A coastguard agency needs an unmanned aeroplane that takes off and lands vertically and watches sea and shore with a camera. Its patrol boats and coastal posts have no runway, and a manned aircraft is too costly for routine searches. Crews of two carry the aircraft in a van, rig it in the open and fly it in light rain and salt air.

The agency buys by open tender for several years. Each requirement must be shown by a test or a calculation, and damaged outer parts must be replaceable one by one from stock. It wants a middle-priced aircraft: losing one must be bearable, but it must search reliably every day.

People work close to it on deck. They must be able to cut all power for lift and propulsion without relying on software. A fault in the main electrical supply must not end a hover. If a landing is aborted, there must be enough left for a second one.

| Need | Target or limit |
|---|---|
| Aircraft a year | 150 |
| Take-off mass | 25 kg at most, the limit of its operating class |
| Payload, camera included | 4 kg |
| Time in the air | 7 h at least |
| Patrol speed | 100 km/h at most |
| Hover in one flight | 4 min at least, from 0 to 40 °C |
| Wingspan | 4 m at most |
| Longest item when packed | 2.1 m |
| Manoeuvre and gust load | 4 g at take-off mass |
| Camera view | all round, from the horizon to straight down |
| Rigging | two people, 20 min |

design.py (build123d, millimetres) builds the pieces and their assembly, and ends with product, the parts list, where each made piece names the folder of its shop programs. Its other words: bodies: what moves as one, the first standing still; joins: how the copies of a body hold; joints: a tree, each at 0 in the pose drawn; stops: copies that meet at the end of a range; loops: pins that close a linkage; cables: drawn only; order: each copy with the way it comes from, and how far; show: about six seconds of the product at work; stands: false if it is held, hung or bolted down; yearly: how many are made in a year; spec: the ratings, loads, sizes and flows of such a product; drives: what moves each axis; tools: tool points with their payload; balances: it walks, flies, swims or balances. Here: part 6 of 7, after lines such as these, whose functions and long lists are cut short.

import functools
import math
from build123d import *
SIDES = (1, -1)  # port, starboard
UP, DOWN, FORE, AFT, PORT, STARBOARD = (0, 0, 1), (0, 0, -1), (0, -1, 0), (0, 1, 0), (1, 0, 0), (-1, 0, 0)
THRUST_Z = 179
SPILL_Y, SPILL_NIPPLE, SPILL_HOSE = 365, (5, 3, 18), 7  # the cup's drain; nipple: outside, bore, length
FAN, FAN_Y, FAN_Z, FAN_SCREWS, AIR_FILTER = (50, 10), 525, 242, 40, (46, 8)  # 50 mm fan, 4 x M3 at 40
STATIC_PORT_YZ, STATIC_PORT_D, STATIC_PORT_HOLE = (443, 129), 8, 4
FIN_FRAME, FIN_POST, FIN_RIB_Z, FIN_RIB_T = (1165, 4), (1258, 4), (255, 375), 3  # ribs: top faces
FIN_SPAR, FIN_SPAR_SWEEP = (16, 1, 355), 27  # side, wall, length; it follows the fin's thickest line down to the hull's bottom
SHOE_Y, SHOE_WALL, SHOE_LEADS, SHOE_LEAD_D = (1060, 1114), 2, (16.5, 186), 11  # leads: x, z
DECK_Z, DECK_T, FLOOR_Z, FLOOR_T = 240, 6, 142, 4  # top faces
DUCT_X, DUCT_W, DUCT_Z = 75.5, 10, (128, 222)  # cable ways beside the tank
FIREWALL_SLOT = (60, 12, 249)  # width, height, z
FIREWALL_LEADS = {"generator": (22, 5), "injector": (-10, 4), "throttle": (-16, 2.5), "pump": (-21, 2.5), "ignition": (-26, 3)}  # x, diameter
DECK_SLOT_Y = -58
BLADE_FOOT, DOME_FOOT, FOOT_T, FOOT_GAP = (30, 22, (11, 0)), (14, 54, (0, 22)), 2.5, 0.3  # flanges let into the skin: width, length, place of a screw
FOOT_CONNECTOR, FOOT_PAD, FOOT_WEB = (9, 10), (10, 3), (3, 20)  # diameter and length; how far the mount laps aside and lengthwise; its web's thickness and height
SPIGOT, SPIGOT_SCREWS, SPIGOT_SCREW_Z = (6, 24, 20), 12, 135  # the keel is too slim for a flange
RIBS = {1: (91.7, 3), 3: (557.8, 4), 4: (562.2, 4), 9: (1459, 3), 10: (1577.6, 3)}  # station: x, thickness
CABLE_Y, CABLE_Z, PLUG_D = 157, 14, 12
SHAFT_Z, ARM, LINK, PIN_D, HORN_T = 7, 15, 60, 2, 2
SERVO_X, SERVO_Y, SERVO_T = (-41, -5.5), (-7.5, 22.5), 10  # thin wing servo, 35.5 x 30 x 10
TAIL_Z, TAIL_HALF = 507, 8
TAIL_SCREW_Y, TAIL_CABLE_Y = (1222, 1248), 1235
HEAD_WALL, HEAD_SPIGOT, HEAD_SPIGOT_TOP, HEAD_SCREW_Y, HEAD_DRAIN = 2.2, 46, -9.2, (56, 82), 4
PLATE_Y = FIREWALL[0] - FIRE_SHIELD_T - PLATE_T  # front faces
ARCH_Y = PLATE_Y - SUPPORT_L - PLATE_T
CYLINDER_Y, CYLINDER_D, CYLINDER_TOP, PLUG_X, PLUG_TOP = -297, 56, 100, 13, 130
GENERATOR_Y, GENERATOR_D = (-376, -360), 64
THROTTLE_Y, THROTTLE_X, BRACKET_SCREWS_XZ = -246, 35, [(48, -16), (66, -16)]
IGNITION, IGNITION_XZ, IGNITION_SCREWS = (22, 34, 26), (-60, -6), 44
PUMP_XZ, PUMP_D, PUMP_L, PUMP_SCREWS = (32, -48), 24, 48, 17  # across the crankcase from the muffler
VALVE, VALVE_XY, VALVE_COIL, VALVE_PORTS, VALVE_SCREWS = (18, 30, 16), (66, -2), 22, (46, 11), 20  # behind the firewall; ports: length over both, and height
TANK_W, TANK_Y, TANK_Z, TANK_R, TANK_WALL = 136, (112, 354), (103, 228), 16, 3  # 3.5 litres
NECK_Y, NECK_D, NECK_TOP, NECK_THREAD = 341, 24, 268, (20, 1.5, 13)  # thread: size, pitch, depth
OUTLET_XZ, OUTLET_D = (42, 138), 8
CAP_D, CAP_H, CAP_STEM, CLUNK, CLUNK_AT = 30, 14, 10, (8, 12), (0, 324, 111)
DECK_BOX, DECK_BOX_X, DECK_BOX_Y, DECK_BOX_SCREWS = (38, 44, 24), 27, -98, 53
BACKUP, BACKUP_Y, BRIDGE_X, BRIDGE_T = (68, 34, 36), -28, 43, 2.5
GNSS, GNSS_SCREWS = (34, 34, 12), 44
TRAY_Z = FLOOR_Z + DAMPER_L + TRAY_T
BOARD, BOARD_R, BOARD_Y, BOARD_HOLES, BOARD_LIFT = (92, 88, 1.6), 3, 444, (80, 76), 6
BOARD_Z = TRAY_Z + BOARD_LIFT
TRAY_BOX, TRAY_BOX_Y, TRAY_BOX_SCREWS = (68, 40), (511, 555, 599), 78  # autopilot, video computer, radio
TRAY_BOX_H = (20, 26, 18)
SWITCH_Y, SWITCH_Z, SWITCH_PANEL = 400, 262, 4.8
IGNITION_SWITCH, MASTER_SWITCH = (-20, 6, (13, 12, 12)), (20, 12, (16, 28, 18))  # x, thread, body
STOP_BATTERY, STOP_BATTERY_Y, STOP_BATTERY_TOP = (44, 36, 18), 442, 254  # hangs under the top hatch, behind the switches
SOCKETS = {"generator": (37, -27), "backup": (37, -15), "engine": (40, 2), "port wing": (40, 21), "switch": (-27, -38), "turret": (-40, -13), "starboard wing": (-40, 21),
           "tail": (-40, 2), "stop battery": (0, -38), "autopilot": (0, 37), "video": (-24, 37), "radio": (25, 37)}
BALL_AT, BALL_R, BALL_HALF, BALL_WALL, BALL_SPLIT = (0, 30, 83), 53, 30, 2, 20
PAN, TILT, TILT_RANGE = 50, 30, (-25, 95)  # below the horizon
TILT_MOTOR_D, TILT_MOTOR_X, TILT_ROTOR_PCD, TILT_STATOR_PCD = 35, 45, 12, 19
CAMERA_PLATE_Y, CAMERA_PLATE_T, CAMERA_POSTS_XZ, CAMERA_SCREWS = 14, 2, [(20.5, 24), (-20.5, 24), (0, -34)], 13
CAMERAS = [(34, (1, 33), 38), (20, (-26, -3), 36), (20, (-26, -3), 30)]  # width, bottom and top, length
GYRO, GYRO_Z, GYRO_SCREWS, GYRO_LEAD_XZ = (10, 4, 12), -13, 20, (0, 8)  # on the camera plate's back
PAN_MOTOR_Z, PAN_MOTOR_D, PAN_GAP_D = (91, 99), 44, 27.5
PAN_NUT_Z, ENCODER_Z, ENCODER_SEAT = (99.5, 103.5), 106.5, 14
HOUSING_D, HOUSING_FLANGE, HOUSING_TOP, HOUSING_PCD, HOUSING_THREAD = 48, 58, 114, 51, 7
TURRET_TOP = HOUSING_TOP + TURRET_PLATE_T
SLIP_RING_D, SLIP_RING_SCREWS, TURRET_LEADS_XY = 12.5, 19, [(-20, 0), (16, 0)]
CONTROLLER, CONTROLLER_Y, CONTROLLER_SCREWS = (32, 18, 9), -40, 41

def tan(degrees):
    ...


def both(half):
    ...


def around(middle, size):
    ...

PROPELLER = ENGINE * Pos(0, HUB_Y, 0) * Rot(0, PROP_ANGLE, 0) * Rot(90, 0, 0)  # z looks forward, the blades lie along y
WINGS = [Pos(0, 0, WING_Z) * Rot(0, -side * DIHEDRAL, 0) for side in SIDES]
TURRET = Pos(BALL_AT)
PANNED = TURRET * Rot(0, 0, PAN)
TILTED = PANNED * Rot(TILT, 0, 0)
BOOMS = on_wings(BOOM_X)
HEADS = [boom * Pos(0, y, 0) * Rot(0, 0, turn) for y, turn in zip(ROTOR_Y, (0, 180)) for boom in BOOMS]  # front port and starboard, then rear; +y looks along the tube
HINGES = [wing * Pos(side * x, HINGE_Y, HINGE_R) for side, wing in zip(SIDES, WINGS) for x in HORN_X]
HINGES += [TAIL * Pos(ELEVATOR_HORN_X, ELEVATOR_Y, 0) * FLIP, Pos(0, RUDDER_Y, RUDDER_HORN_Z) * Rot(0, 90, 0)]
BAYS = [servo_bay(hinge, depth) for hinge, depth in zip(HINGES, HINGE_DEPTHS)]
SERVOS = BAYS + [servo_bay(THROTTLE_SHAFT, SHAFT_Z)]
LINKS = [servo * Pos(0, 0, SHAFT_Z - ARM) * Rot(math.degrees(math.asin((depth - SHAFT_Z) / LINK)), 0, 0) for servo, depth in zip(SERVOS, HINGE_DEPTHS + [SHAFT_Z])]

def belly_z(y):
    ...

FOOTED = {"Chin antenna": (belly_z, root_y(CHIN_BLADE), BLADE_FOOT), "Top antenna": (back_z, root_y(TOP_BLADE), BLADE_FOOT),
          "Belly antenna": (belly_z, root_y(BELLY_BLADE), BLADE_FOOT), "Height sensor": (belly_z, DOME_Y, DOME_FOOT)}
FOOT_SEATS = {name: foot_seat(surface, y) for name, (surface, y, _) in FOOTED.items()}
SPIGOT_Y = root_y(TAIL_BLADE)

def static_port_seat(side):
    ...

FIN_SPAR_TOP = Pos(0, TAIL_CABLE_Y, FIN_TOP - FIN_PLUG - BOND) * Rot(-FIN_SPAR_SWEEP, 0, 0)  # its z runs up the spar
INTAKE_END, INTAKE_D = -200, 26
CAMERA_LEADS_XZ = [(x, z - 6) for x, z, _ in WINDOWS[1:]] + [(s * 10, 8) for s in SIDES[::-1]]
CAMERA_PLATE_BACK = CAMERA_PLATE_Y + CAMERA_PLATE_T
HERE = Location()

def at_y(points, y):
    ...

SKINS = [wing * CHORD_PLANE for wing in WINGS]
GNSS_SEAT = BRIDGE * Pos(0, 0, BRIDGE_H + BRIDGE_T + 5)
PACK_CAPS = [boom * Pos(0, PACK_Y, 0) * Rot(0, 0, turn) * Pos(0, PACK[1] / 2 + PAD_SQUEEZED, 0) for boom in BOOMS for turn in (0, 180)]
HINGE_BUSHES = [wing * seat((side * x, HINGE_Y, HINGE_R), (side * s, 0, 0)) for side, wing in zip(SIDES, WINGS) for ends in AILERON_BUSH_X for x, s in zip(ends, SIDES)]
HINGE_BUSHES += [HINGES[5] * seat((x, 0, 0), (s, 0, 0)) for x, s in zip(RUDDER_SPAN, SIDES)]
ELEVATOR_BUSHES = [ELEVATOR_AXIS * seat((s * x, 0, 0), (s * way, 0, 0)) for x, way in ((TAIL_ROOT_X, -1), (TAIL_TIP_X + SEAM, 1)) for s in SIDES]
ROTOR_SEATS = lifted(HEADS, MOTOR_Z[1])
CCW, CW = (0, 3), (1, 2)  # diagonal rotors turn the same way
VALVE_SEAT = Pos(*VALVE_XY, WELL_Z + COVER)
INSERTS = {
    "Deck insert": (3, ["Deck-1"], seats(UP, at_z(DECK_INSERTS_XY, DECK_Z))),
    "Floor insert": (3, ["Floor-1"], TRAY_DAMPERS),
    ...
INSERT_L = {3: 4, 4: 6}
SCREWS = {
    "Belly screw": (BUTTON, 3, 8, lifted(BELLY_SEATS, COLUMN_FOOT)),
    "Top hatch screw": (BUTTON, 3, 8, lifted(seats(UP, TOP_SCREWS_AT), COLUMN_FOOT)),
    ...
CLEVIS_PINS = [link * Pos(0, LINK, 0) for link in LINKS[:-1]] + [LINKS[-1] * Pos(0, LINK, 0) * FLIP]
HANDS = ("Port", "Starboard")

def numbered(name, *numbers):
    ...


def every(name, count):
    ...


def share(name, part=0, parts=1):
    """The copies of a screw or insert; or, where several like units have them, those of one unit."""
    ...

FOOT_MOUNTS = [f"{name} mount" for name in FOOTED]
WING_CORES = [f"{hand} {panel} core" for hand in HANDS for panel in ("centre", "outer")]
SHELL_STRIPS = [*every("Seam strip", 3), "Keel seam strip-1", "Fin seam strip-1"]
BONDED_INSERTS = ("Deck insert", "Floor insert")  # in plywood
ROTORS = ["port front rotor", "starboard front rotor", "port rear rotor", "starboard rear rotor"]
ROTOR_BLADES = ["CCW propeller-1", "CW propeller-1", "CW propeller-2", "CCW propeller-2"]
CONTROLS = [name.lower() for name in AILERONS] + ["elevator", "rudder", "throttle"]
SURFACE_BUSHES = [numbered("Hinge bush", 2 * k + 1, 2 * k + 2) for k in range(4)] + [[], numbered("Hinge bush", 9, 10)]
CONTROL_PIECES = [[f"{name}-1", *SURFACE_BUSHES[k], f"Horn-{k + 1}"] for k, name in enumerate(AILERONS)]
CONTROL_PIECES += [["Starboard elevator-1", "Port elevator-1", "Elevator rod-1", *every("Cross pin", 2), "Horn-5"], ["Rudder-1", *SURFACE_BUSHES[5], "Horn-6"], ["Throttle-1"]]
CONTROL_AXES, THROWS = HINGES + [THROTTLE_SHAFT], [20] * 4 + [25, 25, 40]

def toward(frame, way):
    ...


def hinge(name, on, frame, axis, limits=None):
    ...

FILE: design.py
BODIES = {
    "frame": [],
    "propeller": ["Crankshaft-1", "Generator rotor-1", "Backplate-1", "Nose propeller-1", "Propeller washer-1", "Spinner post-1", "Spinner-1", "Spinner washer-1", *share("Propeller screw"), *share("Spinner screw")],
    **{name: [f"Lift rotor-{k + 1}", ROTOR_BLADES[k], f"Rotor washer-{k + 1}", *share("Rotor screw", k, 4)] for k, name in enumerate(ROTORS)},
    **dict(zip(CONTROLS, CONTROL_PIECES)),
    **{f"{name} servo": [f"Servo output-{k + 1}"] for k, name in enumerate(CONTROLS)},
    **{f"{name} rod": [f"Pushrod-{k + 1}", f"Link pin-{k + 1}", f"Clevis pin-{k + 1}"] for k, name in enumerate(CONTROLS)},
    "pan": ["Pan shaft-1", *every("Pan inner ring", 2), "Pan rotor-1", "Pan nut-1", "Encoder ring-1", "Slip ring core-1", "Yoke-1", "Motor cheek-1", "Bearing cheek-1", "Tilt stator-1", "Tilt outer ring-1",
            *every("Cheek dowel", 4), *share("Yoke insert"), *share("Yoke screw"), *share("Cheek screw"), *share("Tilt stator screw")],
    "tilt": ["Ball front-1", "Ball back-1", "Tilt rotor-1", "Tilt axle-1", "Axle grommet-1", "Tilt inner ring-1", "Camera plate-1", "Day camera-1", "Range finder-1", "Thermal camera-1", "Day window-1", "Laser window-1",
             "Thermal window-1", "Camera gyro-1", *share("Gyro screw"), *share("Tilt rotor screw"), *share("Axle screw"), *share("Camera screw"), *share("Camera plate screw"), *share("Ball screw")],
}
JOINTS = [hinge("propeller", "frame", PROPELLER, UP), hinge("pan", "frame", TURRET, UP), hinge("tilt", "pan", PANNED, PORT, [limit - TILT for limit in TILT_RANGE])]
JOINTS += [hinge(name, "frame", place, UP if k in CCW else DOWN) for k, (name, place) in enumerate(zip(ROTORS, ROTOR_SEATS))]
DRIVES = [  # a lift rotor gives 61 N in hover, at 5000 rpm, 1.6 N m and 30 A in its windings; 102 N at 6500 rpm; its peak torque takes 64 A
    {"joint": "propeller", "by": ["Engine-1", "Crankshaft-1"], "rated": 2.3, "peak": 2.7, "speed": 48000},
    {"joint": "pan", "by": ["Pan stator-1", "Pan rotor-1"], "rated": 0.1, "peak": 0.25, "speed": 120},
    {"joint": "tilt", "by": ["Tilt stator-1", "Tilt rotor-1"], "rated": 0.1, "peak": 0.15, "speed": 120},
    *[{"joint": name, "by": [f"Lift stator-{k + 1}", f"Lift rotor-{k + 1}"], "rated": 1.7, "peak": 3.5, "speed": 39000} for k, name in enumerate(ROTORS)],
]
LOOPS = []
for k, (name, axis, throw) in enumerate(zip(CONTROLS, CONTROL_AXES, THROWS)):
    JOINTS += [hinge(f"{name} servo", "frame", SERVOS[k] * Pos(0, 0, SHAFT_Z), PORT, both(throw)), hinge(f"{name} rod", f"{name} servo", LINKS[k], PORT), hinge(name, "frame", axis, PORT, both(throw))]
    LOOPS.append({"between": [f"{name} rod", name], "at": list((axis * Pos(0, 0, -ARM)).position), "axis": toward(axis, PORT)})
    DRIVES.append({"joint": f"{name} servo", "by": [f"Servo-{k + 1}", f"Servo output-{k + 1}"], "rated": 0.5, "peak": 1, "speed": 400})


# What holds together without screws. Each blind-mate plug is bonded while it sits in its socket, which lines up and clocks the pair
def joined(how, piece, *others):
    return [[piece, other, how] for other in others]


SHELLS, FRAMES = ["Port shell-1", "Starboard shell-1"], ["Firewall-1", "Well frame-1", "Spar frame-1", "Tank frame-1"]
SEAM_FITTINGS = ["Tail cone-1", "Fin cap-1", "Filler well-1", *[f"{name}-1" for name in FOOT_MOUNTS]]
FIN_RIBS = ["Lower fin rib-1", "Upper fin rib-1"]
TAIL_SKINS = [["Tail skin-1", "Mirrored tail skin-1"], ["Tail servo skin-1", "Tail skin-2"]]  # upper and lower, port then starboard
JOINS = [
    *[join for shell in SHELLS for join in joined("glue", shell, *FRAMES, "Bay frame-1", "Tail frame-1", "Fin post-1", "Deck-1", "Turret well-1", "Hatch seal-1", *SEAM_FITTINGS, *SHELL_STRIPS)],
    *joined("glue", *SHELLS),
    *[[port, shell, "glue"] for shell, port in zip(SHELLS, every("Static port", 2))],
    *[join for shell, tape in zip(SHELLS, every("Spar tape", 2)) for join in joined("glue", shell, tape, "Fin shoe-1", "Fin frame-1", *FIN_RIBS)],
    *joined("glue", "Fin spar-1", "Fin shoe-1", "Fin cap-1", *every("Spar tape", 2)),
    *joined("glue", "Fin post-1", "Tail cone-1", "Fin cap-1", *FIN_RIBS),
    *joined("glue", "Fin frame-1", FIN_RIBS[0]),
    *joined("glue", "Filler well-1", "Deck-1", "Tank frame-1", "Hatch seal-1"),
    *joined("glue", "Deck-1", *FRAMES, *every("Wing nut", 4), "Plug-1", "Plug-2"),
    *joined("glue", "Firewall-1", *every("Firewall nut", 4), "Fire shield-1", "Firewall seal-1"),
    *joined("glue", "Tank frame-1", "Floor-1", "Cleat-1"),
    *joined("glue", "Bay frame-1", "Floor-1", "Cleat-2"),
    *[join for frame in FRAMES[1:3] for join in joined("glue", frame, *every("Payload rail", 2), "Turret well-1")],
    *joined("press", "Tank-1", "Tank outlet-1"),  # a rubber stem with a barb behind the wall
    *joined("press", "Filler well-1", "Neck grommet-1"),
    *joined("glue", "Top hatch-1", "Stop battery-1"),
    *[[pack, pad, "glue"] for pack, pad in zip([*numbered("Lift pack", 1, 1, 2, 2), "Backup pack-1"], every("Pack pad", 5))],
    *[join for strap in every("Tank strap", 2) for join in joined("tie", strap, "Tank-1", "Deck-1")],  # closed by hook and loop
    *joined("glue", "Starboard cowl-1", "Heat shield-1", "Muffler scoop-1"),
    *joined("glue", "Inlet lip-1", *every("Cooling baffle", 2)),
    *joined("glue", "Duct roof-1", *every("Cooling baffle", 2)),  # with silicone for 260 C
    *joined("glue", "Deck-1", *every("Tank pad", 2)),
    *[[f"Port {cover}-1", f"Starboard {cover}-1", "glue"] for cover in ("cowl", "hood", "fairing")],
    *joined("glue", "Starboard shell-1", "Servo frame-6"),
    *joined("glue", "Fin cap-1", "Plug-7"),
    *joined("glue", "Tail centre-1", "Socket-7", *every("Elevator bush", 2)),
    *joined("press", "Fin cap-1", "Rudder wire-1"),
    *joined("glue", "Tail spar-1", "Tail centre-1", *every("Tail rib", 2)),
    *[join for k, skins in enumerate(TAIL_SKINS) for skin in skins for join in joined("glue", skin, "Tail spar-1", "Tail centre-1", f"Tail rib-{k + 1}", f"Tail tip-{k + 1}", f"Tail seam strip-{k + 1}")],
    *joined("glue", "Tail servo skin-1", "Servo frame-5"),
    *joined("glue", "Elevator rod-1", "Port elevator-1", "Starboard elevator-1"),
    *[[f"{hand} elevator-1", pin, "glue"] for hand, pin in zip(HANDS, every("Cross pin", 2))],
    *[[pieces[0], pieces[-1], "glue"] for pieces in CONTROL_PIECES[:6]],
    *[[pieces[0], bush, "glue"] for pieces, bushes in zip(CONTROL_PIECES, SURFACE_BUSHES) for bush in bushes],  # lined up on a mandrel
    *[[f"Pushrod-{k + 1}", f"{pin}-{k + 1}", how] for k in range(len(LINKS)) for pin, how in (("Link pin", "press"), ("Clevis pin", "snap"))],
    *joined("press", "Yoke-1", *every("Cheek dowel", 4)),
    *joined("glue", "Pan housing-1", "Pan stator-1"),
    *joined("glue", "Pan housing-1", *every("Pan outer ring", 2)),
    *joined("press", "Pan shaft-1", *every("Pan inner ring", 2)),  # a push fit, on which the nut sets the preload
    *joined("glue", "Pan shaft-1", "Pan rotor-1", "Encoder ring-1", "Slip ring core-1"),
    *joined("glue", "Bearing cheek-1", "Tilt outer ring-1"),
    *joined("press", "Tilt axle-1", "Tilt inner ring-1", "Axle grommet-1"),  # the ring is a push fit against a shoulder
    *joined("press", "Turret plate-1", *every("Lead grommet", 2)),
    *joined("press", "Mount plate-1", "Hose grommet-1"),
    *joined("glue", "Wing centre-1", *every("Torque arm", 2)),
    *joined("glue", "Ball front-1", "Day window-1", "Laser window-1", "Thermal window-1"),
    *joined("glue", "Pitot mast-1", "Port outer upper skin-1", "Rib 10-1"),
    *joined("glue", "Airspeed sensor-1", "Rib 4-1"),  # with silicone, which a knife frees
    *[join for name, (_, hosts, _) in INSERTS.items() for k, host in enumerate(hosts) for join in joined("glue" if name in BONDED_INSERTS else "press", host, *share(name, k, len(hosts)))],  # in plastics they are set hot
]
for k, hand in enumerate(HANDS):
    n = k + 1
    root, centre_end, outer_root, outer_end, tip = [f"Rib {station}-{n}" for station in RIBS]
    centre_core, outer_core = [f"{name}-1" for name in WING_CORES[2 * k : 2 * k + 2]]
    JOINS += joined("glue", f"{hand} cowl-1", f"Cowl tab-{n}", f"{hand} hood seat-1", "Cowl seam strip-1") + joined("glue", f"{hand} hood-1", "Hood bow-1", "Inlet lip-1")
    JOINS += joined("glue", f"{hand} fairing-1", "Fairing front-1", "Fairing bow-1")
    for face in ("upper", "lower"):
        JOINS += joined("glue", f"{hand} centre {face} skin-1", root, centre_end, centre_core, f"Centre rear spar-{n}")
        JOINS += joined("glue", f"{hand} outer {face} skin-1", outer_root, outer_end, tip, outer_core, f"Outer rear spar-{n}", *numbered("Hinge rib", n, n + 2), f"{hand} winglet-1")
    JOINS += [[f"{hand} {panel} upper skin-1", f"{hand} {panel} lower skin-1", "glue"] for panel in ("centre", "outer")] + joined("glue", *TAIL_SKINS[k])
    JOINS += joined("glue", f"Centre spar-{n}", "Dihedral brace-1", root, centre_end, centre_core, f"Hardpoint-{n}")
    JOINS += joined("glue", f"Hardpoint-{n}", f"{hand} centre upper skin-1", f"Centre rear spar-{n}")
    JOINS += joined("glue", "Wing centre-1", root, f"Socket-{n}")
    JOINS += joined("glue", f"Joiner-{n}", f"Joiner nose-{n}", f"Lock block-{n}", f"Outer spar-{n}", outer_root, outer_core) + joined("glue", f"Outer spar-{n}", outer_end, outer_core)
    JOINS += joined("glue", centre_end, f"Socket-{n + 2}") + joined("glue", outer_root, f"Plug-{n + 2}", f"Dowel-{n}") + joined("glue", f"Hardpoint-{n}", f"Socket-{n + 4}")
    JOINS += joined("glue", f"Outer rear spar-{n}", *numbered("Hinge lug", n, n + 2, n + 4), *numbered("Hinge rib", n, n + 2)) + joined("press", f"Aileron wire-{n}", *numbered("Hinge rib", n, n + 2))
    JOINS += joined("glue", f"{hand} outer lower skin-1", *numbered("Servo frame", 2 * n - 1, 2 * n), f"Wing light-{n}") + joined("glue", f"{hand} centre lower skin-1", f"Wing blister-{n}", f"Strake-{n}")
    JOINS += joined("glue", f"Tail tip-{n}", f"Elevator bush-{n + 2}") + joined("glue", f"Boom saddle-{n}", f"Boom key-{n}")
    JOINS += joined("glue", f"Boom tube-{n}", f"Boom saddle-{n}", f"Plug-{n + 4}", *numbered("Clamp block", 2 * n - 1, 2 * n), *every("Nut bar", 3 * n)[-3:])
    JOINS += [[f"Clamp block-{m}", f"Boom sleeve-{m}", "glue"] for m in (2 * n - 1, 2 * n)]
    JOINS += joined("glue", f"Pack tray-{n}", f"Pack bed-{n}", *numbered("Pack cap", 2 * n - 1, 2 * n)) + joined("glue", f"Pack bed-{n}", f"Lift pack-{n}")
    JOINS += joined("glue", f"Pack cap-{2 * n - 1}", f"Pack plug-{n}") + joined("glue", f"Front motor head-{n}", f"Motor plug-{n}")
    JOINS += joined("press", f"Motor plug-{n}", f"Motor socket-{n}")  # its contacts' springs hold it
    JOINS += joined("press", f"Arming socket-{n}", f"Arming plug-{n}", f"Pack plug-{n}")  # their contacts' springs hold them, and a hand pulls them


# Order of assembly.
def put(names, way=None, travel=0, frame=HERE):
    names = [names] if isinstance(names, str) else list(names)
    return [{"put": names, **({"from": toward(frame, way), "travel": travel} if way else {})}]


def put_round(name, *moves, frame=HERE):
    """Goes in round a corner; the moves lead from its place outward."""
    return [{"put": [name], "path": [toward(frame, move) for move in moves]}]


def seat_each(name, places, numbers, travel):
    """Bushes, each from behind its seat."""
    return [step for n in numbers for step in put(f"{name}-{n}", DOWN, travel, places[n - 1])]


def group(name, steps, way, travel, frame=HERE):
    """Built aside, then put in as one."""
    return [{"group": name, "steps": steps}] + put(f"@{name}", way, travel, frame)


def fasten(name, part=0, parts=1, only=slice(None)):
    """Screws or inserts, each along its own axis; those that point one way go in one step."""
    places = (SCREWS.get(name) or INSERTS[name])[-1]
    travel = (SCREWS[name][2] if name in SCREWS else INSERT_L[INSERTS[name][0]]) + 2
    ways = {}
    for copy in share(name, part, parts)[only]:
        ways.setdefault(tuple(round(v, 5) for v in toward(places[int(copy.split("-")[-1]) - 1], UP)), []).append(copy)
    return [step for way, names in ways.items() for step in put(names, way, travel)]


def servo_steps(k):
    """Servo, pushrod and cover as a unit, screwed into its bay and pinned to its horn."""
    n = k + 1
    unit = (put(f"Servo cover-{n}") + put([f"Servo-{n}", f"Servo output-{n}"], UP, 30, SERVOS[k]) + fasten("Servo screw", k, len(SERVOS))
            + put(f"Pushrod-{n}", AFT, 30, LINKS[k]) + put(f"Link pin-{n}", PORT, 12, LINKS[k]))
    return group(f"servo unit {n}", unit, DOWN, 30, SERVOS[k]) + fasten("Cover screw", k, len(BAYS)) + put(f"Clevis pin-{n}", PORT, 10, CLEVIS_PINS[k])


def surface_steps(k):
    piece, horn = CONTROL_PIECES[k][0], CONTROL_PIECES[k][-1]
    bushes = seat_each("Hinge bush", HINGE_BUSHES, [int(bush.split("-")[-1]) for bush in SURFACE_BUSHES[k]], 8)
    return group(f"surface {k + 1}", put(piece) + bushes + put(horn, DOWN, 15, HINGES[k]), AFT, 40, HINGES[k])


def cowl_half_steps(k):
    n, hand, inward = k + 1, HANDS[k], (-SIDES[k], 0, 0)
    tab = group(f"cowl tab {n}", put(f"Cowl tab-{n}") + fasten("Cowl insert", k, 2), inward, 15)
    return put(f"{hand} cowl-1") + (put("Heat shield-1", inward, 15) + put("Muffler scoop-1", STARBOARD, 25)) * k + tab + put(f"{hand} hood seat-1", DOWN, 20) + fasten("Hood insert", k, 2)


def cover_steps(name, inside):
    """Its two halves are bonded round what the steps put inside."""
    return group(name, put(f"Port {name}-1") + inside + put(f"Starboard {name}-1", STARBOARD, 60), UP, 100)


def centre_panel_steps(k):
    n, hand, wing, out, back = k + 1, HANDS[k], WINGS[k], (SIDES[k], 0, 0), (-SIDES[k], 0, 0)
    steps = (put(f"Centre spar-{n}") + put(f"Rib 1-{n}", back, 50, wing) + put(f"Hardpoint-{n}", out, 90, wing) + put(f"Rib 3-{n}", out, 20, wing)
             + put(f"{hand} centre core-1", UP, 40, wing) + put(f"Centre rear spar-{n}", AFT, 20, wing) + put(f"Socket-{n + 2}", out, 20, wing) + put(f"Socket-{n + 4}", DOWN, 20, wing)
             + put(f"{hand} centre lower skin-1", DOWN, 40, SKINS[k]) + put(f"{hand} centre upper skin-1", UP, 50, SKINS[k]) + put([f"Wing blister-{n}", f"Strake-{n}"], DOWN, 10, wing))
    return group(f"centre panel {n}", steps, out, 130, wing)


def outer_panel_steps(k):
    n, hand, wing, out, back = k + 1, HANDS[k], WINGS[k], (SIDES[k], 0, 0), (-SIDES[k], 0, 0)
    steps = put(f"Joiner-{n}") + put(f"Lock block-{n}", back, 30, wing) + put(f"Joiner nose-{n}", back, 15, wing) + put(f"Outer spar-{n}", out, 110, wing)
    steps += put(f"Rib 4-{n}", back, 230, wing) + put(f"Rib 9-{n}", out, 15, wing) + put(f"{hand} outer core-1", UP, 40, wing)
    steps += put(f"Outer rear spar-{n}", AFT, 20, wing) + put([*numbered("Hinge lug", n, n + 2, n + 4), *numbered("Hinge rib", n, n + 2)], AFT, 20, wing) + put([f"Dowel-{n}", f"Plug-{n + 2}"], back, 25, wing)
    lower = put(f"{hand} outer lower skin-1") + put([*numbered("Servo frame", 2 * n - 1, 2 * n), f"Wing light-{n}", f"Rib 10-{n}"], UP, 20, wing)
    skin = f"{hand} outer upper skin-1"
    upper = put(skin, UP, 50, SKINS[k]) if k else group("skin with probe", put(skin) + put("Pitot mast-1", UP, 30, SKINS[k]), UP, 50, SKINS[k])
    steps += group(f"lower skin {n}", lower, DOWN, 40, SKINS[k]) + upper + put(f"{hand} winglet-1", out, 20, wing) + put("Airspeed sensor-1", back, 30, wing) * (k == 0)
    steps += surface_steps(2 * k) + surface_steps(2 * k + 1) + put(f"Aileron wire-{n}", back, 900, wing) + servo_steps(2 * k) + servo_steps(2 * k + 1)
    return group(f"outer panel {n}", steps, out, 230, wing) + fasten("Panel lock screw", k, 2)


def head_steps(k):
    n = k + 1
    motor = put(f"Motor seat-{n}") + put([f"Lift stator-{n}", f"Lift rotor-{n}"], UP, 20, HEADS[k]) + fasten("Motor screw", k, 4)
    head = put(INSERTS["Head insert"][1][k]) + fasten("Head insert", k, 4) + group(f"lift motor {n}", motor, UP, 60, HEADS[k]) + fasten("Seat screw", k, 4)
    head += (put(f"Motor plug-{n}", UP, 20, HEADS[k]) + put(f"Motor socket-{n}", AFT, 10, HEADS[k])) * (k < 2)
    return group(f"motor head {n}", head, FORE, HEAD_SPIGOT + 10, HEADS[k]) + fasten("Head screw", k, 4)


def boom_steps(k):
    """The clamp blocks and the pack's cassette slide in from the tube's ends; the rest goes in, and is plugged together, through the windows."""
    n, boom = k + 1, BOOMS[k]
    ends = [put(f"Pack pad-{m}", AFT, 10, cap) + put(f"Pack cap-{m}", AFT, 25, cap) for m, cap in enumerate(PACK_CAPS[2 * k : 2 * n], 2 * k + 1)]
    cassette = put(f"Pack tray-{n}") + put(f"Pack bed-{n}", UP, 30, boom) + put(f"Lift pack-{n}", UP, 30, boom) + ends[0] + ends[1] + put(f"Pack plug-{n}", AFT, 10, boom)
    steps = put(f"Boom tube-{n}") + put(f"Clamp block-{2 * n - 1}", FORE, 470, boom) + put(f"Clamp block-{2 * n}", AFT, 420, boom)
    steps += put([*numbered("Boom sleeve", 2 * n - 1, 2 * n), f"Plug-{n + 4}"], UP, 20, boom)
    steps += [step for bar, run in zip(every("Nut bar", 3 * n)[-3:], (20, 20, -20)) for step in put_round(bar, (0, run, 0), (-15, 0, 0), frame=boom)]
    steps += put_round(f"Pack charger-{n}", (0, 0, -10), (-45, 0, 0), frame=boom) + fasten("Charger screw with thread lock", k, 2)
    steps += [step for unit in (f"Arming socket-{n}", *numbered("Speed controller", 2 * n - 1, 2 * n)) for step in put_round(unit, (0, 0, 9), (-45, 0, 0), frame=boom)]
    steps += fasten("Controller screw", k, 2) + fasten("Arming screw", k, 2) + group(f"cassette {n}", cassette, FORE, 490, boom) + head_steps(k) + head_steps(k + 2)
    steps += put(f"Boom hatch-{n}", STARBOARD, 10, boom) + fasten("Boom hatch screw", k, 2)
    steps += put(f"Boom saddle-{n}", UP, 20, boom) + put(f"Boom key-{n}", UP, 10, boom)
    return group(f"boom {n}", steps, DOWN, 80, boom) + fasten("Boom bolt", k, 2) + put(f"Arming plug-{n}", STARBOARD, 20, boom)


SKELETON = (
    put("Deck-1") + put(every("Wing nut", 4), DOWN, 15) + fasten("Deck insert") + put(["Plug-1", "Plug-2"], UP, 15) + put(every("Tank pad", 2), DOWN, 10)
    + put(["Well frame-1", "Spar frame-1"], DOWN, 15) + put(every("Payload rail", 2), FORE, 200)
    + group("firewall", put("Firewall-1") + put([*every("Firewall nut", 4), "Firewall seal-1"], AFT, 15) + put("Fire shield-1", FORE, 10), FORE, 20)
    + group("well", put("Turret well-1") + fasten("Well insert") + put("Fuel valve-1", UP, 10) + fasten("Valve screw"), DOWN, 60)
    + group("tank frame", put("Tank frame-1") + put("Cleat-1", FORE, 15) + fasten("Cleat insert", 0, 2), AFT, 30)
    + group("filler well", put("Filler well-1") + fasten("Filler insert") + put("Neck grommet-1", UP, 25), UP, 25)
    + group("floor", put("Floor-1") + fasten("Floor insert"), AFT, 15)
    + group("bay frame", put("Bay frame-1") + put("Cleat-2", FORE, 15) + fasten("Cleat insert", 1, 2), AFT, 30)
)
FIN_CORE = (
    put("Fin spar-1") + put("Fin shoe-1", DOWN, 70, FIN_SPAR_TOP) + put("Spar tape-1", PORT, 10) + put("Spar tape-2", STARBOARD, 10)
    + group("fin cap", put("Fin cap-1") + fasten("Fin insert") + put("Plug-7", UP, 15), UP, 35, FIN_SPAR_TOP)
)
SHELL_STEPS = (
    group("starboard half", put("Starboard shell-1") + put("Servo frame-6", PORT, 20) + put(["Tail frame-1", "Fin post-1"], PORT, 70), STARBOARD, 110)
    + [step for k, name in enumerate(FOOT_MOUNTS) for step in group(name.lower(), put(f"{name}-1") + fasten("Antenna insert", k, len(FOOTED)), PORT, 180)]
    + put([*every("Seam strip", 3), "Keel seam strip-1", "Fin seam strip-1", "Tail cone-1"], PORT, 30)
    + group("fin core", FIN_CORE, PORT, 70) + put("Fin frame-1", PORT, 40) + put(FIN_RIBS, PORT, 30)
    + put("Port shell-1", PORT, 110) + fasten("Side screw", only=slice(2)) + [step for k, side in enumerate(SIDES) for step in put(f"Static port-{k + 1}", UP, 12, static_port_seat(side))]
    + surface_steps(5) + put("Rudder wire-1", UP, 320) + servo_steps(5)
)
ANTENNAS = (
    [step for k, name in enumerate(FOOTED) for step in put(f"{name}-1", UP, 20, FOOT_SEATS[name]) + fasten("Antenna screw", k, len(FOOTED))]
    + put("Tail antenna-1", DOWN, 30) + fasten("Keel screw")
)
TAILPLANE = (
    put("Tail centre-1") + put("Socket-7", DOWN, 15) + seat_each("Elevator bush", ELEVATOR_BUSHES, (1, 2), 8) + put("Tail spar-1", PORT, 330) + put(every("Tail rib", 2), FORE, 20)
    + put(["Mirrored tail skin-1", "Tail skin-2"], DOWN, 20) + put(every("Tail seam strip", 2), UP, 20) + put("Tail skin-1", UP, 20)
    + group("servo skin", put("Tail servo skin-1") + put("Servo frame-5", DOWN, 15), UP, 20)
    + surface_steps(4) + put("Port elevator-1", AFT, 40) + put("Elevator rod-1", PORT, 630) + put(every("Cross pin", 2), UP, 16)
    + [step for n, way in ((1, PORT), (2, STARBOARD)) for step in group(f"tail tip {n}", put(f"Tail tip-{n}") + seat_each("Elevator bush", ELEVATOR_BUSHES, [n + 2], 8), way, 20)] + servo_steps(4)
)
TRAY = (
    put("Avionics tray-1") + put(every("Standoff", 4), UP, 10) + put(["Power board-1", "Autopilot-1", "Video computer-1", "Radio-1"], UP, 20) + fasten("Board screw") + fasten("Tray box screw")
)

EQUIPMENT = (
    put("Tank-1", DOWN, 190) + put_round("Tank outlet-1", (0, -60, 0), (-OUTLET_XZ[0], 0, 0), (0, 0, 170))
    + put_round("Clunk-1", (0, NECK_Y - CLUNK_AT[1] - CLUNK[1] / 2, 3), (0, 0, 170)) + [{"put": every("Tank strap", 2), "in_place": "threaded"}]
    + put("Belly hatch-1", DOWN, 40) + fasten("Belly screw")
    + put(every("Tray damper", 4), UP, 120) + group("tray", TRAY, UP, 130) + fasten("Tray screw")
    + put(["Generator controller-1", "Engine controller-1", "Backup pack-1"], UP, 40) + fasten("Deck box screw")
    + put("Pack pad-5", UP, 10) + group("bridge", put("Battery bridge-1") + fasten("Bridge insert") + put("Satellite receiver-1", UP, 15) + fasten("Receiver screw"), UP, 50) + fasten("Bridge screw")
)
POWER_UNIT = (
    put("Mount plate-1") + put(["Hose grommet-1", *every("Engine support", 3)], FORE, 15) + fasten("Support screw")
    + put("Ignition box-1", FORE, 60) + fasten("Ignition screw")
    + group("throttle servo", put("Throttle bracket-1") + put(["Servo-7", "Servo output-7"], UP, 15) + fasten("Servo screw", 6, len(SERVOS)), FORE, 60) + fasten("Bracket screw")
    + group("arch", put("Arch-1") + put("Fuel pump-1", FORE, 15) + fasten("Pump screw"), FORE, 20)
    + put(every("Engine damper", 4), FORE, 20) + put("Crown nut-1", AFT, 12) + put("Engine carrier-1", FORE, 60) + fasten("Carrier screw") + put(every("Engine spacer", 4), FORE, 15)
    + group("engine", put(["Engine-1", "Crankshaft-1", "Throttle-1", "Generator stator-1", "Generator rotor-1"]) + put("Muffler-1", STARBOARD, 20) + fasten("Muffler screw"), FORE, 90) + fasten("Engine screw")
    + put("Pushrod-7", DOWN, 7) + put("Link pin-7", STARBOARD, 8) + put("Clevis pin-7", PORT, 10)
)
COOLING_DUCT = put("Inlet lip-1") + put("Cooling baffle-1", PORT, 10) + put("Duct roof-1", UP, 20) + put("Cooling baffle-2", STARBOARD, 10)
NOSE = (
    group("power unit", POWER_UNIT, FORE, 40) + fasten("Mount screw")
    + group("cowl", cowl_half_steps(0) + put("Cowl seam strip-1", STARBOARD, 15) + group("starboard cowl", cowl_half_steps(1), STARBOARD, 15), FORE, 270) + fasten("Side screw", only=slice(2, None)) + put("Tail pipe-1", STARBOARD, 25)
    + cover_steps("hood", put("Hood bow-1", STARBOARD, 60) + group("cooling duct", COOLING_DUCT, STARBOARD, 75)) + fasten("Hood screw")
    + put("Backplate-1", FORE, 45) + put("Nose propeller-1", FORE, 40) + put("Propeller washer-1", FORE, 15) + fasten("Propeller screw")
    + put("Spinner post-1", FORE, 10) + put("Spinner-1", FORE, 85) + put("Spinner washer-1", FORE, 10) + fasten("Spinner screw")
)
SENSORS = put("Camera plate-1") + put(["Day camera-1", "Range finder-1", "Thermal camera-1"], FORE, 15, TILTED) + fasten("Camera screw") + put("Camera gyro-1", AFT, 10, TILTED) + fasten("Gyro screw")
BALL = (
    put("Ball front-1") + put(["Day window-1", "Laser window-1", "Thermal window-1"], FORE, 20, TILTED) + put(["Tilt stator-1", "Tilt rotor-1"], PORT, 15, TILTED) + fasten("Tilt rotor screw")
    + group("axle", put("Tilt axle-1") + put("Axle grommet-1", PORT, 15, TILTED), STARBOARD, 15, TILTED) + fasten("Axle screw") + put(["Tilt inner ring-1", "Tilt outer ring-1"], STARBOARD, 15, TILTED)
    + group("sensors", SENSORS, AFT, 65, TILTED) + fasten("Camera plate screw") + put("Ball back-1", AFT, 20, TILTED) + fasten("Ball screw")
)
TURRET_HEAD = (
    put("Turret plate-1") + put(every("Lead grommet", 2), UP, 10) + put(["Slip ring-1", "Slip ring core-1"], UP, 25) + put("Encoder head-1", DOWN, 25) + fasten("Slip ring screw")
    + put("Gimbal board-1", UP, 15) + fasten("Gimbal board screw") + put(every("Turret damper", 4), UP, 10)
)
GIMBAL = (  # the pan shaft stands with its flange on the anvil, and a sleeve presses each bearing on by its inner ring; the outer rings slide in the housing
    put("Pan shaft-1") + put(["Pan outer ring-1", "Pan inner ring-1"], UP, 40) + put("Pan housing-1", UP, 40) + put(["Pan outer ring-2", "Pan inner ring-2"], UP, 40)
    + put("Pan rotor-1", UP, 35) + put("Pan nut-1", UP, 20) + put("Pan stator-1", UP, 30) + put("Encoder ring-1", UP, 15) + group("turret head", TURRET_HEAD, UP, 25) + fasten("Housing screw")
    + group("yoke", put("Yoke-1") + fasten("Yoke insert") + put(every("Cheek dowel", 2), PORT, 8, PANNED) + put(numbered("Cheek dowel", 3, 4), STARBOARD, 8, PANNED), DOWN, 15) + fasten("Yoke screw") + group("ball", BALL, DOWN, 20)
    + put("Motor cheek-1", PORT, 25, PANNED) + put("Bearing cheek-1", STARBOARD, 25, PANNED) + fasten("Cheek screw") + fasten("Tilt stator screw")
)
BRACE = put("Dihedral brace-1") + put(every("Torque arm", 2), AFT, 15) + fasten("Torque arm screw")
CENTRE_WING = put("Wing centre-1") + fasten("Wing insert") + put(["Socket-1", "Socket-2"], DOWN, 20) + group("brace", BRACE, DOWN, 40) + centre_panel_steps(0) + centre_panel_steps(1)
TOP_HATCH = (
    put("Top hatch-1") + fasten("Fan insert") + put("Air filter-1", DOWN, 15) + put("Fan-1", DOWN, 15) + fasten("Fan screw")
    + put(["Ignition switch-1", "Master switch-1"], DOWN, 30) + put(["Switch nut-1", "Master switch nut-1"], UP, 22) + put("Stop battery-1", DOWN, 20)
)
ORDER = (
    SKELETON + SHELL_STEPS + group("tailplane", TAILPLANE, UP, 20) + fasten("Tailplane screw") + EQUIPMENT + NOSE + group("turret", GIMBAL, DOWN, 150) + fasten("Rail screw")
    + group("centre wing", CENTRE_WING, UP, 60) + fasten("Front wing bolt") + fasten("Rear wing bolt")
    + put("Filler cap-1", UP, 15) + put("Hatch seal-1", UP, 10) + group("top hatch", TOP_HATCH, UP, 45) + fasten("Top hatch screw") + ANTENNAS
    + cover_steps("fairing", put(["Fairing front-1", "Fairing bow-1"], STARBOARD, 60)) + fasten("Dorsal screw")
    + outer_panel_steps(0) + outer_panel_steps(1) + boom_steps(0) + boom_steps(1)
    + [step for k, seat_k in enumerate(ROTOR_SEATS) for step in put(ROTOR_BLADES[k], UP, 20, seat_k) + put(f"Rotor washer-{k + 1}", UP, 10, seat_k) + fasten("Rotor screw", k, 4)]
)

# Electrics.
# 28 V, 9 A: the starter-generator, through its controller to the power board. The 22 V backup pack feeds the same bus; each source has its own 10 A fuse and diode.
#   Everything at once takes 5.3 A from the pack. The master switch on the top hatch cuts the pack off the board and off that controller, which starts the engine from it
#   and charges it in flight; the engine controller commands the start over a CAN lead. Each converter has a fuse of its own, so that a fault drops one rail only.
# 12 V engine rail, 5 A: through a 3 A fuse, the radio's opening stop contact and the ignition switch to the engine controller, with ignition, injector, pump, fuel valve and throttle servo.
# 12 V payload rail, 5 A: video computer and turret, which talk on a CAN bus of their own.
# The radio and the bay's fan (0.5 A fuse) are fed by both 12 V rails, each through a 2 A fuse and a diode, and run on either. The radio has its own serial line to the autopilot.
# 7.4 V, 5 A, with a fuse for each wing and for the tail: aileron, elevator and rudder servos; their signals come from the autopilot through the board.
# 5 V, 1 A, twice: one for the autopilot alone, and from that satellite receiver and height sensor; one for the airspeed sensor and the wing lights.
#   Two hoses bring the probe's total and static pressure to that one differential sensor. The ports in the fuselage's sides serve the autopilot's barometer only.
# Charge line, 28 V, 1.6 A to each boom: from the generator's inlet, ahead of its diodes, through a 3 A fuse to the pack charger; the backup pack cannot feed it.
#   The charger backs off under 26 V, and so takes only what the generator has to spare. It feeds the pack's side of the arming socket, ahead of plug and contactor.
#   While the cells are too cold to charge, the pack's protection turns this current into its heating foil.
#   The line is screened, has its own lead in wing and boom, and lies at the far side of each plug from the stop wire: chafed, it blows its fuse and trips nothing.
# 45.6 V, 130 A in each boom: lift pack, pack plug, arming socket with plug, fuse and contactor, two speed controllers, each with three 5 mm2 leads to its motor (64 A at most).
#   Each contactor holds itself in from its own pack, so that no rail, fuse or wire of the fuselage can drop the rotors. CAN comes by the wing cable.
#   Each controller feeds and reads its motor's Hall sensor, and parks the blades along the boom by it. A front motor's sensor lead has its own small plug beside the motor plug.
#   On the ground the pack is charged through the arming socket. To change it, the front head is drawn out and unplugged; the cassette then unplugs itself as it slides out forward.
# Stop line, 28 V, 1 A fuse, dead in flight: the radio's closing stop contact, or the ignition switch's second pole when it is off, makes it live. Through a 0.25 A fuse
#   for each wing it trips both contactors, which stay open until their arming plugs are put in anew. A chafed stop wire blows that fuse, and the rotors run on.
#   The stop button on the ground, or that switch, thus cuts all four lift drives, and the engine's ignition and fuel, with no software between.
# Stop battery, 22 V, 0.3 Ah: through the master switch's second pole, and a fuse and a diode for each, it backs the stop line and feeds two converters of its own,
#   12 V for the radio and 5 V for the autopilot's second input. A dead or shorted bus thus ends neither the hover nor the stop line. The bus keeps it charged at 0.1 A.
# Turret: the gimbal board drives the pan motor and reads its encoder, and reaches the tilt motor, the cameras and their gyro through the slip ring.
#   It holds the line of sight by that gyro, whose lead joins the ball's harness at the day camera's plug.
# Wing, outer panels, booms and tailplane plug in as they are put on. The leads of servos, motors and boxes end in their makers' keyed plugs, which are not drawn
RED, HOSE = "red rubber", "yellow rubber"


def cable(d, *corners, finish="black rubber", frame=HERE, bodies=("frame",), change=0):
    """Straight runs between the corners, joined by bends; from point number `change` on it lies on the last of the bodies."""
    points = [(frame * Pos(corner)).position for corner in corners]
    ways = [(b - a).normalized() for a, b in zip(points, points[1:])]
    through = [(points[0], ways[0])]
    for corner, way_in, way_out in zip(points[1:], ways, ways[1:]):
        reach = 3.2 * d * tan(way_in.get_angle(way_out) / 2)
        through += [(corner - way_in * reach, way_in), (corner + way_out * reach, way_out)]
    through.append((points[-1], ways[-1]))
    return {"d": d, "finish": finish, "through": [[bodies[-(k >= change)], list(point), list(way)] for k, (point, way) in enumerate(through)]}


def point_of(frame, point):
    return tuple((frame * Pos(point)).position)


def socket_at(name, z=BOARD_Z + BOARD[2]):
    return (SOCKETS[name][0], BOARD_Y + SOCKETS[name][1], z)


def to_board(name, z):
    """From the cable way on that socket's side, at the height z, down into the socket."""
    x, y, _ = socket_at(name)
    return [(math.copysign(DUCT_X, x), y, z), (x, y, z), socket_at(name)]


def under_deck(start, side, z):
    """From a unit on the deck, down through the slot and across to a cable way."""
    x, _, height = start
    return [start, (x, DECK_SLOT_Y, height), (x, DECK_SLOT_Y, z), (side * DUCT_X, DECK_SLOT_Y, z)]


def to_switch(switch, aside, slack):
    """The last corners of a lead to a switch: a loop that reaches so far aft, and lets the top hatch be laid aside."""
    x, z = switch[0] + aside, 223
    return [(x, SWITCH_Y + slack, z), (x, SWITCH_Y, z), (x, SWITCH_Y, SWITCH_Z - SWITCH_PANEL - switch[2][2])]


def through_firewall(name, y):
    """The first two corners of a lead from a unit on the deck into the engine bay."""
    return [(FIREWALL_LEADS[name][0], end, FIREWALL_SLOT[2]) for end in (BOX_FRONT, y)]


def servo_lead(k):
    """The last two corners of a servo's lead."""
    return [point_of(SERVOS[k], (-32, SERVO_Y[0] - run, SHAFT_Z + 1.5)) for run in (12, 0)]


def to_foot(name, run):
    """The last two corners of a lead to a flange's connector."""
    return [point_of(FOOT_SEATS[name], (0, 0, -FOOT_T - FOOT_CONNECTOR[1] - length)) for length in (run, 0)]


def through_shoe(side):
    """Beside the fin spar, and through the fin frame."""
    x, z = SHOE_LEADS
    return [(side * x, SHOE_Y[0] - 20, z), (side * x, SHOE_Y[1] + 6, z), (side * 3, FIN_FRAME[0] - 15, z)]


BOX_FRONT, BOX_REAR = around(DECK_BOX_Y, DECK_BOX[1])
BOX_TOPS = [TRAY_Z + height for height in TRAY_BOX_H]
RADIO_REAR = TRAY_BOX_Y[2] + TRAY_BOX[1] / 2
IGNITION_FRONT = PLATE_Y - IGNITION[2]
PUMP_X, PUMP_Z = PUMP_XZ[0], THRUST_Z + PUMP_XZ[1]
VALVE_OUT, VALVE_IN = [point_of(VALVE_SEAT, (0, y, VALVE_PORTS[1])) for y in both(VALVE_PORTS[0] / 2)]
SLIP_RING_TOP, LEAD_Z = BALL_AT[2] + ENCODER_Z + 23.5, TURRET_TOP + 6

CABLES = [
    # Supply
    cable(4, *under_deck((12, BOX_REAR, 256), 1, 186), *to_board("generator", 186), finish=RED),
    cable(4, *under_deck((4, BACKUP_Y - BACKUP[1] / 2, 262), 1, 194), (DUCT_X, 400, 194), (55, 445, 194), (55, 475, 194), *to_switch(MASTER_SWITCH, -5, 75), finish=RED),
    cable(4, socket_at("backup"), socket_at("backup", 200), (SOCKETS["backup"][0], 465, 200), *to_switch(MASTER_SWITCH, 0, 65), finish=RED),
    cable(2.5, socket_at("stop battery"), socket_at("stop battery", 208), (0, 485, 208), (0, 485, 226), (0, STOP_BATTERY_Y, 226), (0, STOP_BATTERY_Y, STOP_BATTERY_TOP - STOP_BATTERY[2]), finish=RED),
    cable(2.5, (MASTER_SWITCH[0], SWITCH_Y + MASTER_SWITCH[2][1] / 2, 246), (MASTER_SWITCH[0], STOP_BATTERY_Y - STOP_BATTERY[1] / 2, 246), finish=RED),
    cable(4, *under_deck((21, BOX_REAR, 256), 1, 178), (DUCT_X, 400, 178), (65, 445, 178), (65, 485, 178), *to_switch(MASTER_SWITCH, 5, 85), finish=RED),
    cable(4, *under_deck((-12, BOX_REAR, 256), 1, 202), *to_board("engine", 202)),
    cable(3, *[(s * (DECK_BOX_X - DECK_BOX[0] / 2), DECK_BOX_Y, 256) for s in SIDES]),
    cable(3, socket_at("switch"), socket_at("switch", 202), (SOCKETS["switch"][0], 470, 202), *to_switch(IGNITION_SWITCH, 0, 70)),
    *[cable(1.2, (x - 30, *socket_at("switch")[1:]), (x - 30, socket_at("switch")[1], 211), (x - 30, 580, 211), (x, 600, 220), (x, 600, FAN_Z - 5), (x, FAN_Y + FAN[0] / 2, FAN_Z - 5), finish=finish)
      for x, finish in zip(both(1.2), (RED, "black rubber"))],
    # Avionics
    *[cable(3, socket_at(name), socket_at(name, 194), (SOCKETS[name][0], y, 194), (SOCKETS[name][0], y, top)) for name, y, top in zip(("autopilot", "video", "radio"), TRAY_BOX_Y, BOX_TOPS)],
    cable(3, (-14, TRAY_BOX_Y[1], BOX_TOPS[1]), (-14, TRAY_BOX_Y[1], 192), (-14, TRAY_BOX_Y[2], 192), (-14, TRAY_BOX_Y[2], BOX_TOPS[2])),
    cable(3, *under_deck((-4, BACKUP_Y - GNSS[1] / 2, GNSS_SEAT.position.Z + 6), -1, 186), (-DUCT_X, 450, 186), (-60, 503, 186), (-28, 503, 186), (-28, 503, BOX_TOPS[0])),
    cable(2.5, *to_foot("Height sensor", 9)[::-1], (30, 560, 131), (55, 590, 131), (55, 590, 190), (55, TRAY_BOX_Y[0], 190), (28, TRAY_BOX_Y[0], 190), (28, TRAY_BOX_Y[0], BOX_TOPS[0])),
    *[cable(3, point_of(static_port_seat(s), (0, 0, -8)), (s * 58, STATIC_PORT_YZ[0], STATIC_PORT_YZ[1]), (s * 58, 470, 165), (s * 58, 498, 165), (s * TRAY_BOX[0] / 2, 498, 165), finish=HOSE) for s in SIDES],
    # Antennas: each lead has slack, so that its plug comes out of the skin with the antenna
    cable(3, (-TRAY_BOX[0] / 2, 588, 165), (-56, 588, 165), (-DUCT_X, 420, 140), (-DUCT_X, 390, 140), (-DUCT_X, -130, 140), (-DUCT_X, -130, 175), *to_foot("Chin antenna", 72)),
    cable(3, (20, RADIO_REAR, 166), (20, 640, 166), (20, 740, 166), (0, 740, 195), *to_foot("Top antenna", 36)),
    cable(3, (12, RADIO_REAR, 166), (12, 670, 166), (20, 930, 176), (20, 1010, 176), (8, 1010, 200), *to_foot("Belly antenna", 38)),
    cable(3, (4, RADIO_REAR, 166), (4, 670, 166), (4, 900, 188), *through_shoe(1), (3, 1200, SHOE_LEADS[1]), (3, 1200, 225), (0, SPIGOT_Y, 225), (0, SPIGOT_Y, belly_z(SPIGOT_Y) + SPIGOT[2])),
    # Tail: the elevator's lead runs up inside the fin spar
    cable(2.5, socket_at("tail"), socket_at("tail", 202), (-34, 660, 202), (-10, 900, 202), *through_shoe(-1), (-2, 1184, SHOE_LEADS[1]), (-2, 1184, servo_lead(5)[0][2]), servo_lead(5)[1]),
    cable(2.5, socket_at("tail"), socket_at("tail", 206), (-34, 660, 206), (-6, 900, 206), (-4, 1010, 186), *[point_of(FIN_SPAR_TOP, (0, 0, z)) for z in (-FIN_SPAR[2] - 17, 0)],
          (0, TAIL_CABLE_Y, TAIL_Z - TAIL_HALF - 10)),
    cable(2.5, (-PLUG_D / 2, TAIL_CABLE_Y, TAIL_Z + 2), (servo_lead(4)[0][0], TAIL_CABLE_Y, TAIL_Z + 2), servo_lead(4)[1]),
    # Engine
    cable(5, *through_firewall("generator", -180), (24, -205, 254), (24, -243, 254), (43, -268, 212), (40, -322, 200), (22, -346, 186), (22, GENERATOR_Y[1], 186)),
    cable(4, *through_firewall("injector", -186), (-2, -186, 194), (-2, INTAKE_END, 194)),
    cable(3, *through_firewall("ignition", -182), (-54, -182, 232), (-54, -182, THRUST_Z + IGNITION_XZ[1] + IGNITION[1] / 2)),
    cable(2.5, *through_firewall("pump", -192), (-21, -192, 152), (PUMP_X, -192, 152), (PUMP_X, -224, 152), (PUMP_X, -224, PUMP_Z + PUMP_D / 2)),
    cable(2.5, (-19, BOX_REAR, 256), (-19, DECK_SLOT_Y - 4, 256), (-19, DECK_SLOT_Y - 4, 170), (VALVE_XY[0], DECK_SLOT_Y, 170), (*VALVE_XY, 170), point_of(VALVE_SEAT, (0, 0, VALVE[2] + VALVE_COIL))),
    cable(2.5, *through_firewall("throttle", -176), (10, -182, 256), (67, -190, 222), (67, -190, THRUST_Z + SERVO_T / 2)),
    cable(5, (-65, IGNITION_FRONT, 178), (-65, -246, 178), (-24, -252, 245), (-PLUG_X, -255, 300), (-PLUG_X, CYLINDER_Y + 7, 300)),
    cable(5, (-56, IGNITION_FRONT, 166), (-56, -244, 166), (-34, -245, 215), (PLUG_X, -250, 268), (PLUG_X, -255, 300), (PLUG_X, CYLINDER_Y + 7, 300)),
    # Fuel
    cable(5, (OUTLET_XZ[0], TANK_Y[0] + 12, OUTLET_XZ[1]), (OUTLET_XZ[0], 150, OUTLET_XZ[1]), (0, 270, CLUNK_AT[2]), CLUNK_AT, finish=HOSE),
    cable(5, (OUTLET_XZ[0], TANK_Y[0] - 12, OUTLET_XZ[1]), (OUTLET_XZ[0], 88, OUTLET_XZ[1]), (VALVE_XY[0], 58, VALVE_IN[2]), VALVE_IN, finish=HOSE),
    cable(5, VALVE_OUT, (VALVE_XY[0], -38, VALVE_OUT[2]), (PUMP_X, -84, PUMP_Z), (PUMP_X, ARCH_Y + 8, PUMP_Z), finish=HOSE),
    cable(5, (PUMP_X - PUMP_D / 2 - 3, THROTTLE_Y, PUMP_Z), (0, THROTTLE_Y, PUMP_Z), (0, THROTTLE_Y, THRUST_Z - 18), finish=HOSE),
    cable(SPILL_HOSE, (0, SPILL_Y, DECK_Z - SPILL_NIPPLE[2]), (0, SPILL_Y, belly_z(SPILL_Y) - 1), finish=HOSE),
    # Turret
    cable(3, (-8, BALL_AT[1] + CONTROLLER_Y, BALL_AT[2] + TURRET_TOP + CONTROLLER[2] - 1), (-8, -10, 224), (-56, -10, 224), (-DUCT_X, -10, 204), (-DUCT_X, 60, 196), *to_board("turret", 196)),
    cable(3, (0, BALL_AT[1], SLIP_RING_TOP), (0, BALL_AT[1], 226), (-56, BALL_AT[1], 226), (-DUCT_X, BALL_AT[1], 204), (-DUCT_X, 450, 204), (-56, TRAY_BOX_Y[1], 198), (-29, TRAY_BOX_Y[1], 198),
          (-29, TRAY_BOX_Y[1], BOX_TOPS[1])),
    *[cable(1.5, (x / 2, CONTROLLER_Y + CONTROLLER[1] / 2, LEAD_Z), (x / 2, -24, LEAD_Z), (x, y - 10, LEAD_Z), (x, y, LEAD_Z), (x, y, end), frame=TURRET) for (x, y), end in zip(TURRET_LEADS_XY, (PAN_MOTOR_Z[1], HOUSING_TOP))],
    cable(2.5, (0, CONTROLLER_Y + CONTROLLER[1] / 2, LEAD_Z + 1), (0, -SLIP_RING_D / 2, LEAD_Z + 1), frame=TURRET),
    cable(2.5, (2, 0, ENCODER_Z - 7), (2, 0, 60), (TILT_MOTOR_X - 1.4, 0, 60), (TILT_MOTOR_X - 1.4, 0, TILT_MOTOR_D / 2), frame=PANNED, bodies=("pan",)),
    cable(2.5, (-2, 0, ENCODER_Z - 7), (-2, 0, 60), (-48.5, 0, 60), (-48.5, 0, 0), (-25, 0, 0), (-CAMERAS[0][0] / 2, -1.5, 2.6), frame=PANNED, bodies=("pan", "tilt"), change=7),
    *[cable(2.5, (a[0], CAMERA_PLATE_Y, a[1]), (a[0], 26, a[1]), (b[0], 26, b[1]), (b[0], CAMERA_PLATE_Y, b[1]), frame=TILTED, bodies=("tilt",)) for a, b in zip(CAMERA_LEADS_XZ[2:], CAMERA_LEADS_XZ)],
    cable(1.2, *at_y([(0, GYRO_Z)], CAMERA_PLATE_BACK + GYRO[1]), *at_y([(0, GYRO_Z), GYRO_LEAD_XZ], 26), *at_y([GYRO_LEAD_XZ], CAMERA_PLATE_Y), frame=TILTED, bodies=("tilt",)),
]
